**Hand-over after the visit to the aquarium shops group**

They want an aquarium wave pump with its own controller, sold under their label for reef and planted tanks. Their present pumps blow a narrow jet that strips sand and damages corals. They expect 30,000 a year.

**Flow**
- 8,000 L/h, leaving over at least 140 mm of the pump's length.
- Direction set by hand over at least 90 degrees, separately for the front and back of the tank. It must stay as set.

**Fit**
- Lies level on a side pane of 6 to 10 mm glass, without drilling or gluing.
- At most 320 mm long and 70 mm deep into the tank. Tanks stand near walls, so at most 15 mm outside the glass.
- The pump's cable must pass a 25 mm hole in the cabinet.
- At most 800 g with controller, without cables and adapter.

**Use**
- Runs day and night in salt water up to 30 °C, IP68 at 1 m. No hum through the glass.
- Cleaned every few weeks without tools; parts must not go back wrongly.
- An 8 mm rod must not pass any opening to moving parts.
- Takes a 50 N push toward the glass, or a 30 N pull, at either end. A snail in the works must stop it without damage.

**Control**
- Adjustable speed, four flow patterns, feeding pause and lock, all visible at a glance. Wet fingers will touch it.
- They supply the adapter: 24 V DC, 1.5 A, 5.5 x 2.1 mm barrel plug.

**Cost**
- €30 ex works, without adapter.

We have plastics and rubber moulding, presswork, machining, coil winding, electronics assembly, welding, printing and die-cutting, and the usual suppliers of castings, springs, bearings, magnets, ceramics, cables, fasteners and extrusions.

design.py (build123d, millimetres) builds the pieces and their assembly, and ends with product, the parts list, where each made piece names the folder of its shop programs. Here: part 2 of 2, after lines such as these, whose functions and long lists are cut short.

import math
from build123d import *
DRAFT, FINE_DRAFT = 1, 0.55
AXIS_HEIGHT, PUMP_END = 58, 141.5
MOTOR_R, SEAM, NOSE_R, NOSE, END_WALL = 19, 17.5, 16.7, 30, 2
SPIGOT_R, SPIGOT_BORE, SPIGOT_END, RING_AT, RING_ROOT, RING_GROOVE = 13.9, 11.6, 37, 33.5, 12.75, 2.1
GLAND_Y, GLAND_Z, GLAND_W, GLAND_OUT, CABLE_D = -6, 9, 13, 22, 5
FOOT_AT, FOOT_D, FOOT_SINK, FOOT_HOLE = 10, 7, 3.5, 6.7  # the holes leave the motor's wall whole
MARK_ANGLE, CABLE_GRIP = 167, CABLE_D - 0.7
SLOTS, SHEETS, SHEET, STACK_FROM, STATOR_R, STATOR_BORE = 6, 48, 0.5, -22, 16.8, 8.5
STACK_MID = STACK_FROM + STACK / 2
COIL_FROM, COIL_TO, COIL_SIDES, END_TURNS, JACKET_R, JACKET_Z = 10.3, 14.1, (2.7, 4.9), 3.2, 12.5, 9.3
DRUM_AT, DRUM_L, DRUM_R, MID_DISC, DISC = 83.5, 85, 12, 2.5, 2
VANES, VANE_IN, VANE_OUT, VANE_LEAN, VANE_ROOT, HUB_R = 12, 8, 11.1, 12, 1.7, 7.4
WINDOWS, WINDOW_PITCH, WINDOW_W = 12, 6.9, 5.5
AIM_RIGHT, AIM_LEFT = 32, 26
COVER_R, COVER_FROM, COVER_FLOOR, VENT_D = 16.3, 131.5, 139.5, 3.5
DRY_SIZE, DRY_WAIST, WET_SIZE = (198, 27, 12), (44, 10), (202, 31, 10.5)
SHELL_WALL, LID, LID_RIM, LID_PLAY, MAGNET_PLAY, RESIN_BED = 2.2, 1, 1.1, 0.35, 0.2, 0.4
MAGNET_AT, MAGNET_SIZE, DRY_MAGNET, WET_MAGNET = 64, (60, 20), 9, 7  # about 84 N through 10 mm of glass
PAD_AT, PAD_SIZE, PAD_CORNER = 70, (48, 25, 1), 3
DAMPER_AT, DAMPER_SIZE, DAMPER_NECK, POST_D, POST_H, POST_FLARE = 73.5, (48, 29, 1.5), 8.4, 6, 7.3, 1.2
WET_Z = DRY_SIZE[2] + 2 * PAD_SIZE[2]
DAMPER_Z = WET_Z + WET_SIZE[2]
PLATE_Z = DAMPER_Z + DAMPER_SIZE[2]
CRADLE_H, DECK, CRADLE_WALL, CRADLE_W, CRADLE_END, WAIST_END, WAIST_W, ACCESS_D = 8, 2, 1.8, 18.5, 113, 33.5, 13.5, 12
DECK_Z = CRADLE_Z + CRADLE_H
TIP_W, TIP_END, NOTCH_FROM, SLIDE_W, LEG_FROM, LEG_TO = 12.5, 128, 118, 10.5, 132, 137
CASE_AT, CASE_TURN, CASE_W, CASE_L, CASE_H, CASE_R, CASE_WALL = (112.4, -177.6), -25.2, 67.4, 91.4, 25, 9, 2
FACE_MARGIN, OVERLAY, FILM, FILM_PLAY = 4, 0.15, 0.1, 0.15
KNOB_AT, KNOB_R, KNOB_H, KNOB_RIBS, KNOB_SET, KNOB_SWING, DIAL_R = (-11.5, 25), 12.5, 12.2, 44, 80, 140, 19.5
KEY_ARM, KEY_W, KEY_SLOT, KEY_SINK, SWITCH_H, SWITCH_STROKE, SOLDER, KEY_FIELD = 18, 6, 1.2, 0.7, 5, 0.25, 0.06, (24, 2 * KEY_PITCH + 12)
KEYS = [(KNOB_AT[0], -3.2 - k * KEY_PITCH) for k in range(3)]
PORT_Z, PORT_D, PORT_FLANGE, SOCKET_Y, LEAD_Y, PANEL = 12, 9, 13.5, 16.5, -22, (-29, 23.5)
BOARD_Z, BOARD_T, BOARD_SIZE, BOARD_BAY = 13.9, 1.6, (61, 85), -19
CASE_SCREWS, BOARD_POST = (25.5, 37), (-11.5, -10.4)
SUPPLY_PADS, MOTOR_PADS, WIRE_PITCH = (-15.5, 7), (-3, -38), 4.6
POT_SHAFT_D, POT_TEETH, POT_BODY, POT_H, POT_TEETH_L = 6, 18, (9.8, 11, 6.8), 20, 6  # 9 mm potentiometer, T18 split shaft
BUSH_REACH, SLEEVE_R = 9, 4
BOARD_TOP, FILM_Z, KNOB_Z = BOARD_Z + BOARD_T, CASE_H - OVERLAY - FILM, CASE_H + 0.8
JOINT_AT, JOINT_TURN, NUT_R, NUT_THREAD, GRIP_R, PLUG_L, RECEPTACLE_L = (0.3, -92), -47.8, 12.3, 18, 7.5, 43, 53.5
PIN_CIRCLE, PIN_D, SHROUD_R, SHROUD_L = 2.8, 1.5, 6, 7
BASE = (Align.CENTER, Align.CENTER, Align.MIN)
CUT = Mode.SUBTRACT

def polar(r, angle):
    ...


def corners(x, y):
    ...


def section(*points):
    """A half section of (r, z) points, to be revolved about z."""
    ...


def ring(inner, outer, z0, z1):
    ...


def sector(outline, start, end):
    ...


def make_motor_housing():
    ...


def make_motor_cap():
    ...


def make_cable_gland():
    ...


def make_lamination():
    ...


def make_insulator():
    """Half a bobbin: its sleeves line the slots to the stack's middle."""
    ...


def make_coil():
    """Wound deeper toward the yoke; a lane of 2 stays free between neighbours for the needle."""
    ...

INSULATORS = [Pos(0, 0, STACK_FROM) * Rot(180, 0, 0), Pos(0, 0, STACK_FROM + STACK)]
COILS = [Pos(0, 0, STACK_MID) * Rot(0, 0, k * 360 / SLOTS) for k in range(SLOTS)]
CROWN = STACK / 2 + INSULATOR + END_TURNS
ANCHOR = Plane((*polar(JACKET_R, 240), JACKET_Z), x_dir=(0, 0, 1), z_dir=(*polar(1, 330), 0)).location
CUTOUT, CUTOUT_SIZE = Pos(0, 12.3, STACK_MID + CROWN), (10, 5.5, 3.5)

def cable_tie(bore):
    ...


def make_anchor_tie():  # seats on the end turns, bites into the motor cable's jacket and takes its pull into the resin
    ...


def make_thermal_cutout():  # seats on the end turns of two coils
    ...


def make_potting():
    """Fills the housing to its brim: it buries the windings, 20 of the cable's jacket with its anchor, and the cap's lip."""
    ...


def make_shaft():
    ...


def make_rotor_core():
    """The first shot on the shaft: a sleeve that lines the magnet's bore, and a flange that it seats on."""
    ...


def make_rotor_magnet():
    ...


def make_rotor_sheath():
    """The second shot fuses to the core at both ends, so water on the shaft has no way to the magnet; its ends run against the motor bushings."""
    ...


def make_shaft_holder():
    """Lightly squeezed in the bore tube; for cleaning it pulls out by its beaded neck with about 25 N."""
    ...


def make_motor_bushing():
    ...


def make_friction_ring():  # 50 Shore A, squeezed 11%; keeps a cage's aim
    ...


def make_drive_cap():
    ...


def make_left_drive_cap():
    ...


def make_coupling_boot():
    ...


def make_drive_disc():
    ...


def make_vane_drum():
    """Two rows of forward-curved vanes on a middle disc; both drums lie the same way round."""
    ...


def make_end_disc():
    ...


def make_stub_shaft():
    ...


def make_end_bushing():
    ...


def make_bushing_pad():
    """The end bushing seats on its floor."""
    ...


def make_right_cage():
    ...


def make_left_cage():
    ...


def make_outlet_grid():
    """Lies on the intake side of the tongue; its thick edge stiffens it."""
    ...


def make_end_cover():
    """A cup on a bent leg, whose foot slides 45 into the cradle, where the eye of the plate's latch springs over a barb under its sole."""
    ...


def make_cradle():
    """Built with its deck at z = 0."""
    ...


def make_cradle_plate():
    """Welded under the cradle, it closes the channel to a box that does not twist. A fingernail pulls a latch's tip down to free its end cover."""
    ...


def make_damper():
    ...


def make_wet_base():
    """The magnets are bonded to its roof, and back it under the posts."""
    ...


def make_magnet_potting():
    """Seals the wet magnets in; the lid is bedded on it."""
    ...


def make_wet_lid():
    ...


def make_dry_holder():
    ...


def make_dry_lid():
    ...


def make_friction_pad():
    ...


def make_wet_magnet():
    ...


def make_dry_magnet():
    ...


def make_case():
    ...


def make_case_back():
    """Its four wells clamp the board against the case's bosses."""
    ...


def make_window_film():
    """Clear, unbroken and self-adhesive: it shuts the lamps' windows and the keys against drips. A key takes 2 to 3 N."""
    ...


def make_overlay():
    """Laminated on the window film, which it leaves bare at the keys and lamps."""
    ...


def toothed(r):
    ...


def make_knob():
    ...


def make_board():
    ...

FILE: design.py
def make_pot_body():
    with BuildPart() as body:
        Box(*POT_BODY, align=BASE)
    return body.part


def make_pot_shaft():
    with BuildPart() as shaft:
        revolve(ring(0, POT_SHAFT_D / 2, POT_BODY[2], POT_H - POT_TEETH_L), Axis.Z)
        extrude(toothed(POT_SHAFT_D / 2).moved(Pos(0, 0, POT_H)), -POT_TEETH_L)
        with Locations((0, 0, POT_H)):
            Box(POT_SHAFT_D, 1, 2 * POT_TEETH_L, mode=CUT)
    return shaft.part


def grooved_bush(bore, squeeze=0):
    """Sits in a port of the case; z = 0 is the wall's outer face, and the flange stands on it."""
    r, neck, wall = PORT_FLANGE / 2, PORT_D / 2 + squeeze, CASE_WALL + 0.2
    with BuildPart() as bush:
        revolve(section((bore / 2, 2.5), (r, 2.5), (r, 0), (neck, 0), (neck, -wall), (r - 1, -wall), (r - 1, -wall - 1.8), (SLEEVE_R, -wall - 2),
                        (SLEEVE_R, -BUSH_REACH), (bore / 2, -BUSH_REACH)), Axis.Z)
        fillet(bush.edges().group_by(Axis.Z)[-1].sort_by(SortBy.RADIUS)[-1], 1)
    return bush.part


def make_grommet():
    return grooved_bush(CABLE_GRIP, 0.25)


def make_cable_tie():  # squeezes the grommet's sleeve onto the lead
    return cable_tie(SLEEVE_R - 0.3)


def make_dc_socket():  # takes a 5.5 x 2.1 barrel plug
    with BuildPart() as socket:
        add(grooved_bush(5.8))
        revolve(section((0, 1), (1, 1), (1, -7), (SLEEVE_R, -7), (SLEEVE_R, -BUSH_REACH), (0, -BUSH_REACH)), Axis.Z)
        with Locations((0, 0, -BUSH_REACH - 1.5)), GridLocations(WIRE_PITCH, 0, 2, 1):  # solder tags
            Box(0.5, 2, 3)
    return socket.part


# ---- Bought parts

def connector_grip(length):
    """The grooved grip and slotted strain relief of a connector half."""
    tail = length - 13
    with BuildPart() as grip:
        revolve(section((0, 0), (GRIP_R, 0), (GRIP_R, tail - 1), (6, tail), (5.5, length), (0, length)), Axis.Z)
        for k in range(3):
            revolve(ring(GRIP_R - 0.5, GRIP_R, tail - 7.5 - 3.9 * k, tail - 6.7 - 3.9 * k), Axis.Z, mode=CUT)
            for z, angle in ((tail + 2.2 + 3.8 * k, 20), (tail + 2.2 + 3.8 * k, 200)):
                add(sector(ring(3.6, GRIP_R, z, z + 1.3), angle, angle + 140), mode=CUT)
    return grip.part


def make_receptacle():
    with BuildPart() as half:
        add(connector_grip(RECEPTACLE_L - 2).moved(Pos(0, 0, 2)))
        revolve(section((0, 0), (NUT_THREAD / 2, 0), (NUT_THREAD / 2, 8), (9.7, 8), (9.5, 12), (GRIP_R, 16), (0, 16)), Axis.Z)
        Cylinder(SHROUD_R, SHROUD_L, align=BASE, mode=CUT)
        with Locations((0, 0, 1)), PolarLocations(PIN_CIRCLE, 3):  # the pins are on the motor's half
            Cylinder(PIN_D / 2, SHROUD_L, align=BASE)
    return half.part


def make_plug():
    with BuildPart() as half:
        add(connector_grip(PLUG_L))
        Cylinder(8.7, 3, align=BASE)
        revolve(ring(0, SHROUD_R, -SHROUD_L, 0), Axis.Z)
        with PolarLocations(PIN_CIRCLE, 3):  # the live half has the sockets
            Hole(PIN_D / 2, SHROUD_L)
    return half.part


def make_coupling_nut():
    with BuildPart() as nut:
        revolve(section((NUT_THREAD / 2, -7.5), (NUT_R, -7.5), (NUT_R, -5), (11, -4.7), (10.8, 6), (9.3, 7.5), (GRIP_R + 0.2, 7.5), (GRIP_R + 0.2, 3), (NUT_THREAD / 2, 3)), Axis.Z)
        with PolarLocations(10.9, 8, start_angle=20):
            Cylinder(0.7, 9.6)
    return nut.part


def tapping_screw(length, d=2.9, head=5.5, high=2.4):
    with BuildPart() as screw:
        revolve(section((0, -length), (0.1 * d, -length), (d / 2, 0.8 * d - length), (d / 2, 0), (head / 2, 0), (head / 2, 0.58 * high), (head / 3, high), (0, high)), Axis.Z)
        with Locations((0, 0, high)), PolarLocations(0, 2, angular_range=180):
            Box(0.55 * head, 0.13 * head, high, mode=CUT)
    return screw.part


def make_long_screw():
    return tapping_screw(9.5)


def make_short_screw():
    return tapping_screw(8)


def make_washer():
    with BuildPart() as washer:
        revolve(ring(1.6, 4.5, 0, 0.8), Axis.Z)
    return washer.part


HANK = [(7, -42, 44), (-1, -52, 20), (-12, -68, 2.5), (-28, -100, 2.5), (-42, -130, 2.5), (-57, -152, 2.5), (-75, -164, 2.5), (-94, -163, 2.5), (-112, -147, 2.5), (-124, -120, 2.5),
        (-131, -97, 2.5), (-136, -74, 3), (-137, -44, 3), (-138, -19, 3), (-145, -13, 10), (-156, -21, 14), (-156, -42, 16), (-147, -79, 22), (-139, -100, 24), (-139, -114, 23),
        (-155, -130, 28), (-167, -131, 17), (-163, -112, 8), (-150, -93, 3), (-141, -76, 5), (-137, -60, 12), (-135, -30, 13), (-142, -18, 18), (-153, -24, 22), (-151, -44, 21),
        (-142, -79, 23), (-131, -100, 22), (-130, -117, 18), (-145, -124, 14), (-154, -114, 12), (-151, -95, 11), (-145, -79, 9), (-157, -63, 4), (-165, -45, 3), (-159, -24, 3),
        (-146, -19, 8), (-136, -35, 8), (-133, -71, 7), (-134, -102, 9), (-136, -124, 7), (-142, -143, 13), (-154, -143, 4), (-152, -124, 3), (-146, -100, 4), (-139, -80, 9),
        (-133, -58, 17), (-130, -26, 14), (-138, -16, 23), (-148, -24, 29), (-147, -43, 27), (-137, -79, 24), (-126, -97, 17), (-125, -117, 13), (-139, -130, 14), (-154, -126, 16),
        (-160, -112, 17), (-155, -95, 16), (-146, -82, 15), (-141, -52, 11), (-141, -38, 18), (-134, -40, 29), (-128, -56, 26), (-134, -79, 19), (-134, -103, 16), (-127, -123, 6),
        (-126, -137, 5), (-137, -141, 7), (-146, -127, 8), (-145, -105, 8), (-138, -87, 12), (-124, -66, 12), (-103, -42, 10), (-77, -29, 11), (-51, -35, 12)]
LEAD = [(42, -137, 11), (54, -154, 10), (60, -171, 11)]
TIE = [(-146, -62, 27), (-156, -62, 23), (-158, -70, 22), (-157, -77, 19), (-151, -80, 18), (-147, -82, 27), (-136, -83, 27), (-129, -80, 15), (-131, -78, 2), (-143, -78, 1), (-151, -79, 6), (-151, -80, 17)]


def cable(d, points, finish="black rubber"):
    p = [Vector(q) for q in points]
    ways = [((b - a).normalized() if b != a else Vector()) + ((c - b).normalized() if c != b else Vector()) for a, b, c in zip(p[:1] + p, p, p[1:] + p[-1:])]
    return {"d": d, "finish": finish, "through": [["frame", tuple(q), tuple(w.normalized())] for q, w in zip(p, ways)]}


def at(place, *point):
    return tuple((place * Pos(*point)).position)


if __name__ == "__main__":
    right = Pos(0, 0, AXIS_HEIGHT) * Plane.YZ.location
    left = Rot(0, 0, 180) * right
    sides, ways, flip = (right, left), (1, -1), Rot(180, 0, 0)
    drives = (right, right * flip)
    dry, wet = Pos(0, 0, DRY_SIZE[2]) * flip, Pos(0, 0, WET_Z)
    box = Pos(*CASE_AT) * Rot(0, 0, CASE_TURN)
    dial = box * Pos(*KNOB_AT)
    wall = -CASE_W / 2 + PORT_Z * math.tan(math.radians(FINE_DRAFT)) - 0.05
    socket, grommet = (box * Pos(wall, y, PORT_Z) * Rot(0, -90, 0) * Rot(0, 0, 90) for y in (SOCKET_Y, LEAD_Y))
    plug = Pos(*JOINT_AT, NUT_R) * Rot(0, 0, JOINT_TURN) * Plane.YZ.location
    aim = right * Rot(0, 0, AIM_RIGHT), right * Rot(0, 0, AIM_LEFT)
    lamination, coil, insulator, drum, long_screw = make_lamination(), make_coil(), make_insulator(), make_vane_drum(), make_long_screw()
    cover, grid = make_end_cover(), make_outlet_grid()

    assembly = Compound(children=[
        right * make_motor_housing(),  # Motor housing-1
        right * make_motor_cap(),  # Motor cap-1
        right * make_cable_gland(),  # Cable gland-1
        *[right * Pos(0, 0, STACK_FROM + k * SHEET) * lamination for k in range(SHEETS)],  # Lamination
        *[right * place * insulator for place in INSULATORS],  # Insulator
        *[right * place * coil for place in COILS],  # Coil
        right * ANCHOR * make_anchor_tie(),  # Anchor tie-1
        right * CUTOUT * make_thermal_cutout(),  # Thermal cutout-1
        right * make_potting(),  # Potting-1
        right * make_shaft(),  # Shaft-1
        right * make_rotor_core(),  # Rotor core-1
        right * make_rotor_magnet(),  # Rotor magnet-1
        right * make_rotor_sheath(),  # Rotor sheath-1
        *[side * make_shaft_holder() for side in sides],  # Shaft holder
        *[side * make_motor_bushing() for side in sides],  # Motor bushing
        *[side * Pos(0, 0, RING_AT) * make_friction_ring() for side in sides],  # Friction ring
        drives[0] * make_drive_cap(),  # Drive cap-1
        drives[1] * make_left_drive_cap(),  # Left drive cap-1
        *[side * make_coupling_boot() for side in drives],  # Coupling boot
        *[side * make_drive_disc() for side in drives],  # Drive disc
        *[right * Pos(0, 0, way * DRUM_AT) * drum for way in ways],  # Vane drum
        *[side * make_end_disc() for side in sides],  # End disc
        *[side * make_stub_shaft() for side in sides],  # Stub shaft
        aim[0] * make_right_cage(),  # Right cage-1
        left * Rot(0, 0, -AIM_LEFT) * make_left_cage(),  # Left cage-1
        aim[0] * grid,  # Outlet grid-1
        aim[1] * Pos(0, 0, -2 * DRUM_AT) * grid,  # Outlet grid-2
        *[side * make_end_bushing() for side in sides],  # End bushing
        *[side * make_bushing_pad() for side in sides],  # Bushing pad
        *[side * cover for side in sides],  # End cover
        Pos(0, 0, DECK_Z) * make_cradle(),  # Cradle-1
        *[Pos(way * FOOT_AT, 0, DECK_Z - FOOT_SINK - DECK) * flip * make_short_screw() for way in ways],  # Motor screw
        Pos(0, 0, PLATE_Z) * make_cradle_plate(),  # Cradle plate-1
        *[Pos(way * DAMPER_AT, 0, DAMPER_Z) * make_damper() for way in ways],  # Damper
        *[Pos(way * DAMPER_AT, 0, DAMPER_Z + POST_H) * make_washer() for way in ways],  # Washer
        *[Pos(way * DAMPER_AT, 0, DAMPER_Z + POST_H + 0.8) * make_short_screw() for way in ways],  # Damper screw
        wet * make_wet_base(),  # Wet base-1
        *[wet * Pos(way * MAGNET_AT, 0, LID + RESIN_BED) * make_wet_magnet() for way in ways],  # Wet magnet
        wet * make_magnet_potting(),  # Magnet potting-1
        wet * make_wet_lid(),  # Wet lid-1
        dry * make_dry_holder(),  # Dry holder-1
        *[dry * Pos(way * MAGNET_AT, 0, LID) * make_dry_magnet() for way in ways],  # Dry magnet
        dry * make_dry_lid(),  # Dry lid-1
        *[half * Pos(way * PAD_AT, 0, -PAD_SIZE[2]) * make_friction_pad() for half in (wet, dry) for way in ways],  # Friction pad
        box * make_case(),  # Case-1
        box * make_case_back(),  # Case back-1
        box * Pos(0, 0, FILM_Z) * make_window_film(),  # Window film-1
        box * Pos(0, 0, FILM_Z + FILM) * make_overlay(),  # Overlay-1
        box * Pos(0, 0, BOARD_Z) * make_board(),  # Board-1
        dial * Pos(0, 0, BOARD_TOP) * make_pot_body(),  # Potentiometer-1
        dial * Pos(0, 0, BOARD_TOP) * Rot(0, 0, KNOB_SET) * make_pot_shaft(),  # Potentiometer shaft-1
        dial * Pos(0, 0, KNOB_Z) * Rot(0, 0, KNOB_SET) * make_knob(),  # Knob-1
        socket * make_dc_socket(),  # DC socket-1
        grommet * make_grommet(),  # Grommet-1

        grommet * Pos(0, 0, 2.5 - BUSH_REACH) * make_cable_tie(),  # Cable tie-1
        *[box * Pos(x, y, BOARD_Z - 1.6) * flip * long_screw for x, y in corners(*CASE_SCREWS)],  # Case screw
        plug * flip * make_receptacle(),  # Cable receptacle-1
        plug * make_plug(),  # Cable plug-1
        plug * make_coupling_nut(),  # Coupling nut-1
    ])

    def made(name, material="ABS", finish="black plastic"):
        return {name: {"folder": name.lower().replace(" ", "_"), "material": material, "finish": finish}}

    def bought(name, what, material, finish, **more):
        return {name: {"bought": what, "material": material, "finish": finish, **more}}

    def both(*names):
        return [f"{name}-{k}" for name in names for k in (1, 2)]

    def pairs(a, b, how):
        return [[f"{a}-{k}", f"{b}-{k}", how] for k in (1, 2)]

    def onto(copies, other, how):
        return [[copy, other, how] for copy in copies]

    def many(name, count):
        return [f"{name}-{k + 1}" for k in range(count)]

    def put(copies, way=None, travel=30):
        return {"put": [copies] if isinstance(copies, str) else copies, **({"from": way, "travel": travel} if way else {})}

    def group(name, *steps):
        return {"group": name, "steps": list(steps)}

    UP, DOWN, OUT = (0, 0, 1), (0, 0, -1), {1: (1, 0, 0), 2: (-1, 0, 0)}
    IN = {1: OUT[2], 2: OUT[1]}
    CAGES, CAPS = {1: "Right cage-1", 2: "Left cage-1"}, {1: "Drive cap-1", 2: "Left drive cap-1"}
    rubber = ("rubber EPDM", "black rubber")
    steel = ("stainless steel 316", "blackened steel")
    pot = "potentiometer 10k, 9 mm, 280 degrees, 6 mm split shaft with 18 teeth"
    connector = "waterproof inline connector M18, 3 poles, 5 A"
    nut_thread = {"d": NUT_THREAD, "pitch": 1.5}
    jacket = [at(right, *polar(JACKET_R, 270), JACKET_Z), at(right * ANCHOR, 0, 0, 0), *[at(right, x, GLAND_Y, GLAND_Z) for x in (3 - MOTOR_R, -GLAND_OUT - 7)]]
    lead_end = at(grommet, 0, 0, -BUSH_REACH - 3)
    colours = ("brown plastic", "blue plastic", "yellow plastic")

    reach, key_swing = (KEY_W + KEY_SLOT) / 2, math.degrees(SWITCH_STROKE / KEY_ARM)

    def stator(r, tooth, z):
        return at(right, *polar(r, tooth * 360 / SLOTS), STACK_MID + z)

    def board_wire(pads, k, start, finish):
        x, y = pads[0] + k * WIRE_PITCH, pads[1]
        return cable(1.6, [*start, at(box, x - 2, y, 7.5 - 1.8 * k), at(box, x, y, 10), at(box, x, y, BOARD_TOP)], finish)

    # Each core feeds two opposite coils in series, and the three pairs meet in a star
    windings = [
        *[cable(1.2, [jacket[0], *[stator(13.5 - 1.4 * lane, k / 2, CROWN + 2) for k in range(10, 2 * tooth)], at(right * CUTOUT, 5, 1, 2) if tooth == 7 else stator(12, tooth, CROWN)], colours[lane]) for lane, tooth in enumerate((5, 6, 7))],
        cable(0.5, [at(right * CUTOUT, 5, -1.5, 1), stator(12, 7, CROWN)], "copper"),  # the third core reaches its coils through the thermal cut-out
        *[cable(0.5, [stator(12, tooth, -CROWN), *[stator(10.5 + lane, tooth + k / 2, -CROWN - 0.4 - lane / 2) for k in range(1, 6)], stator(12, tooth + 3, -CROWN)], "copper") for lane, tooth in enumerate((5, 6, 7))],
        *[cable(0.5, [stator(10.5, tooth, CROWN), stator(10, tooth + 0.5, CROWN + 0.4), stator(10.5, tooth + 1, CROWN)], "copper") for tooth in (2, 3)],
    ]

    product = {
        "name": "Cross-flow aquarium wave pump",
        "yearly": 30000,
        "pieces": {
            **{k: v for name in ("Motor housing", "Motor cap", "Drive disc", "Vane drum", "End disc", "Right cage", "Left cage", "Outlet grid", "End cover", "Cradle",
                                 "Cradle plate", "Wet base", "Wet lid", "Dry holder", "Dry lid", "Case", "Case back", "Knob") for k, v in made(name).items()},
            **{k: v for name in ("Cable gland", "Shaft holder", "Coupling boot", "Bushing pad", "Damper", "Friction pad", "Grommet") for k, v in made(name, *rubber).items()},
            **made("Lamination", "electrical steel M400-50A", "steel"),  # its bonding varnish insulates the sheets and bakes them into a stack
            **made("Insulator", "PA6", "white plastic"),
            **made("Rotor core", "PP"),
            **made("Rotor sheath", "PP"),
            **made("Drive cap", "acetal (POM)", "white plastic"),
            **made("Left drive cap", "acetal (POM)", "white plastic"),
            **made("End bushing", "acetal (POM)", "white plastic"),
            **made("Window film", "PET", "clear"),
            **made("Overlay", "PET", "#2b2b31 plastic"),
            **made("Board", "FR4", "green plastic"),
            **bought("Coil", "enamelled copper wire 0.28 mm, motor winding of 90 turns", "copper", "copper", grams=4),
            **bought("Potting", "epoxy potting resin", "epoxy", "black plastic", grams=18),
            **bought("Magnet potting", "epoxy potting resin", "epoxy", "black plastic", grams=24),
            **bought("Shaft", "ground alumina pump shaft 4 x 93 with four flats", "ceramic", "white plastic", grams=4.5),
            **bought("Stub shaft", "ground alumina pin 4 x 16, pointed, with a groove", "ceramic", "white plastic", grams=0.8),
            **bought("Motor bushing", "alumina sleeve bearing 4 x 7 x 6", "ceramic", "white plastic", grams=0.6),
            **bought("Rotor magnet", "neodymium ring magnet 11.2 x 5.6 x 24, four poles, polar-anisotropic, notched", "neodymium", "nickel", grams=13),
            **bought("Wet magnet", "neodymium block magnet 60 x 20 x 7, N48", "neodymium", "nickel", grams=63),
            **bought("Dry magnet", "neodymium block magnet 60 x 20 x 9, N48", "neodymium", "nickel", grams=81),
            **bought("Friction ring", "ORING 25.5x1.5", *rubber),
            **bought("Motor screw", "TAPPING 2.9x8", *steel),
            **bought("Case screw", "TAPPING 2.9x9.5", *steel),
            **bought("Damper screw", "TAPPING 2.9x8", *steel),
            **bought("Washer", "wide washer 3.2 x 9 x 0.8", *steel),
            **bought("Potentiometer", pot, "PBT-GF30", "green plastic", grams=3),
            **bought("Potentiometer shaft", pot, "PBT-GF30", "black plastic", grams=1),
            **bought("DC socket", "DC socket 5.5 x 2.1, 24 V 3 A, grooved flange", "PVC", "black plastic", grams=3),
            **bought("Cable tie", "cable tie 2.5 mm, trimmed", "PA6", "white plastic", grams=0.2),
            **bought("Anchor tie", "cable tie 2.5 mm, trimmed", "PA6", "white plastic", grams=0.2),
            **bought("Thermal cutout", "miniature thermal cut-out, opens at 110 C, self-resetting", "PBT-GF30", "white plastic", grams=0.5),
            **bought("Cable receptacle", connector, "PVC", "black plastic", grams=13, threads=[{"male": True, **nut_thread, "from": [0, 0, 0], "to": [0, 0, 8]}]),
            **bought("Cable plug", connector, "PVC", "black plastic", grams=10),
            **bought("Coupling nut", connector, "PA6", "black plastic", grams=3, threads=[{"male": False, **nut_thread, "from": [0, 0, -7.5], "to": [0, 0, 3]}]),
        },
        "bodies": {
            "frame": ["Cradle-1"],
            "rotor": ["Shaft-1", "Rotor core-1", "Rotor magnet-1", "Rotor sheath-1", *CAPS.values(), *both("Coupling boot", "Drive disc", "Vane drum", "End disc", "Stub shaft")],
            "right cage": ["Right cage-1", "Outlet grid-1"],
            "left cage": ["Left cage-1", "Outlet grid-2"],
            "knob": ["Knob-1", "Potentiometer shaft-1"],
        },
        "joins": [
            *[[f"Lamination-{k}", f"Lamination-{k + 1}", "glue"] for k in range(1, SHEETS)],
            *onto(["Lamination-1", "Motor housing-1", "Motor cap-1", "Anchor tie-1", "Thermal cutout-1", *both("Insulator"), *many("Coil", SLOTS)], "Potting-1", "glue"),
            *onto(["Motor cap-1", "Cable gland-1"], "Motor housing-1", "glue"),  # the resin is the seal; the gland only eases the cable's bend
            *onto(both("Shaft holder"), "Motor housing-1", "press"),
            *pairs("Motor bushing", "Shaft holder", "press"),
            ["Rotor core-1", "Shaft-1", "overmould"], *[["Rotor sheath-1", insert, "overmould"] for insert in ("Rotor core-1", "Rotor magnet-1", "Shaft-1")],
            *[[CAPS[k], f"Coupling boot-{k}", "press"] for k in (1, 2)], *pairs("Coupling boot", "Drive disc", "press"),
            *pairs("Drive disc", "Vane drum", "weld"), *pairs("End disc", "Vane drum", "weld"), *pairs("End disc", "Stub shaft", "overmould"),
            *[[f"Outlet grid-{k}", CAGES[k], "weld"] for k in (1, 2)],
            *pairs("End bushing", "Bushing pad", "press"), *pairs("Bushing pad", "End cover", "press"),
            *onto(both("End cover"), "Cradle plate-1", "snap"),
            ["Cradle plate-1", "Cradle-1", "weld"], ["Dry lid-1", "Dry holder-1", "weld"],
            *onto([*both("Wet magnet"), "Wet lid-1", "Magnet potting-1"], "Wet base-1", "glue"), *onto([*both("Wet magnet"), "Wet lid-1"], "Magnet potting-1", "glue"),
            *onto(both("Dry magnet"), "Dry holder-1", "glue"),
            *onto(["Friction pad-1", "Friction pad-2"], "Wet lid-1", "glue"), *onto(["Friction pad-3", "Friction pad-4"], "Dry lid-1", "glue"),
            *pairs("Dry magnet", "Wet magnet", "magnet"),  # they never touch, but pull through lids, pads and, in use, the glass
            *onto(["Overlay-1", "Case-1"], "Window film-1", "glue"), ["Potentiometer-1", "Board-1", "solder"], ["Cable tie-1", "Grommet-1", "clamp"],
            ["Knob-1", "Potentiometer shaft-1", "press"],  # the split shaft's halves spring into the knob's teeth
        ],
        "joints": [
            {"name": "spin", "type": "hinge", "on": "frame", "moves": "rotor", "at": [0, 0, AXIS_HEIGHT], "axis": [-1, 0, 0]},
            {"name": "aim right", "type": "hinge", "on": "frame", "moves": "right cage", "at": [RING_AT, 0, AXIS_HEIGHT], "axis": [1, 0, 0], "holds_by": ["Friction ring-1", "Right cage-1"]},
            {"name": "aim left", "type": "hinge", "on": "frame", "moves": "left cage", "at": [-RING_AT, 0, AXIS_HEIGHT], "axis": [1, 0, 0], "holds_by": ["Friction ring-2", "Left cage-1"]},
            {"name": "dial", "type": "hinge", "on": "frame", "moves": "knob", "at": at(dial, 0, 0, CASE_H), "axis": UP, "range": [-KNOB_SWING - KNOB_SET, KNOB_SWING - KNOB_SET],
             "holds_by": ["Potentiometer shaft-1", "Potentiometer-1"]},
        ],
        "limbs": [{"name": f"key {k}", "of": "Case-1", "box": [[x - reach, y - reach, BOARD_TOP], [x + KEY_ARM, y + reach, CASE_H + 1]],
                   "at": at(box, x + KEY_ARM, y, CASE_H - CASE_WALL / 2), "axis": [*polar(1, CASE_TURN - 90), 0], "range": [0, key_swing]} for k, (x, y) in enumerate(KEYS, 1)],
        "cables": [
            cable(CABLE_D, [*jacket, *HANK, at(plug, 0, 0, -RECEPTACLE_L - 3), at(plug, 0, 0, 3 - RECEPTACLE_L)]),
            cable(CABLE_D, [at(plug, 0, 0, PLUG_L - 3), at(plug, 0, 0, PLUG_L + 3), *LEAD, at(grommet, 0, 0, 4), lead_end]),
            cable(1.6, TIE),
            *windings,
            *[board_wire(MOTOR_PADS, k, [lead_end], colour) for k, colour in enumerate(colours)],
            *[board_wire(SUPPLY_PADS, k, [at(socket, x, 0, -11.5), at(socket, x, 0, -14)], colour) for k, (x, colour) in enumerate(((-2.3, "red plastic"), (2.3, "black plastic")))],
        ],
        "order": [
            group("stator", put("Lamination-1"), *[put(copy, OUT[1], 5) for copy in many("Lamination", SHEETS)[1:]], put("Insulator-1", IN[1], 15), put("Insulator-2", OUT[1], 15),
                  {"put": many("Coil", SLOTS), "in_place": "wound"}),
            # Core, sheath and end discs are not slid on but moulded over their inserts
            group("rotor", put("Shaft-1"), put("Rotor core-1", OUT[1], 70), put("Rotor magnet-1", OUT[1], 70), put("Rotor sheath-1", OUT[1], 70)),
            *[group(f"holder {k}", put(f"Shaft holder-{k}"), put(f"Motor bushing-{k}", IN[k], 12)) for k in (1, 2)],
            group("motor", put("Motor housing-1"), put("@stator", OUT[1], 60), put("Cable gland-1", (0, -1, 0), 12), put("Anchor tie-1", OUT[1]), put("Thermal cutout-1", OUT[1]),
                  {"put": ["Potting-1"], "in_place": "poured"}, put("Motor cap-1", OUT[1]),
                  put("@holder 1", OUT[1]), put("@rotor", OUT[2], 90), put("@holder 2", OUT[2]), *[put(f"Friction ring-{k}", OUT[k], 20) for k in (1, 2)]),
            *[group(f"stub {k}", put(f"Stub shaft-{k}"), put(f"End disc-{k}", IN[k], 12)) for k in (1, 2)],
            *[group(f"impeller {k}", put(f"Vane drum-{k}"), put(f"Drive disc-{k}", IN[k], 15), put(f"@stub {k}", OUT[k], 12),
                    put(f"Coupling boot-{k}", IN[k], 12), put(CAPS[k], IN[k], 12)) for k in (1, 2)],
            *[group(f"cage {k}", put(CAGES[k]), put(f"Outlet grid-{k}", (0, *polar(1, 90 + turn)), 10)) for k, turn in ((1, AIM_RIGHT), (2, AIM_LEFT))],
            *[group(f"cover {k}", put(f"End cover-{k}"), put(f"Bushing pad-{k}", IN[k], 50), put(f"End bushing-{k}", IN[k], 50)) for k in (1, 2)],
            group("wet half", put("Wet base-1"), put(both("Wet magnet"), DOWN, 10), {"put": ["Magnet potting-1"], "in_place": "poured"},
                  put("Wet lid-1", DOWN, 5), put(["Friction pad-1", "Friction pad-2"], DOWN, 5)),
            group("dry half", put("Dry holder-1"), put(both("Dry magnet"), UP, 10), put("Dry lid-1", UP, 5), put(["Friction pad-3", "Friction pad-4"], UP, 5)),
            group("board", put("Board-1"), put(["Potentiometer-1", "Potentiometer shaft-1"], UP, 10)),
            group("lead", put("Grommet-1"), put("Cable tie-1", (*polar(1, CASE_TURN), 0), 8)),
            group("controller", put("Case-1"), put("@board", DOWN, 40), put("DC socket-1", DOWN, 20), put("@lead", DOWN, 20),
                  put("Case back-1", DOWN, 20), put(many("Case screw", 4), DOWN), put("Window film-1", UP, 20), put("Overlay-1", UP, 20), put("Knob-1", UP, 15)),
            put("Cradle-1"), put("Cradle plate-1", DOWN, 15), put(both("Damper"), DOWN, 10), put("@motor", UP), put(both("Motor screw"), DOWN, 20),
            put("@wet half", DOWN, 15), put(both("Washer"), UP, 10), put(both("Damper screw"), UP, 15),
            *[put(f"@{name} {k}", OUT[k], travel) for k in (1, 2) for name, travel in (("impeller", 110), ("cage", 115), ("cover", 55))],
            put("@dry half", DOWN, 15), put("@controller", UP, 50),
            put(["Cable receptacle-1", "Cable plug-1", "Coupling nut-1"], UP),  # its halves come moulded on the cables; the user plugs them and turns the nut
        ],
        "spec": {"volts": 24, "watts": 25, "ip": 68,  # the wet unit's rating; the controller stays dry
                 "loads": [{"joint": "spin", "newton_metres": 0.1},  # a jam; the current trips at about 0.08
                           {"on": "End cover-1", "newtons": 50, "way": DOWN, "at": [LEG_TO, 0, AXIS_HEIGHT + COVER_R]},
                           {"on": "Motor housing-1", "newtons": 50, "way": [0, 1, 0], "at": [0, -MOTOR_R, AXIS_HEIGHT]}],
                 "flows": [{"of": "water", "bar": 0.1, "bore": 2, **{mouth: at(right, *polar(VANE_OUT - 0.6, (vane + 0.5) * 360 / VANES - VANE_LEAN), way * (DRUM_AT + 2.5 * WINDOW_PITCH))
                                                                     for mouth, vane in (("in", 2), ("out", 8))}} for way in ways]},
        "show": [
            {"move": {"aim right": -60, "aim left": -60}, "seconds": 1},
            {"light": True, "seconds": 0.5},
            {"move": {"dial": -160, "spin": 360}, "seconds": 1.5},
            {"move": {"spin": 1800}, "seconds": 3, "steady": True},
        ],
    }
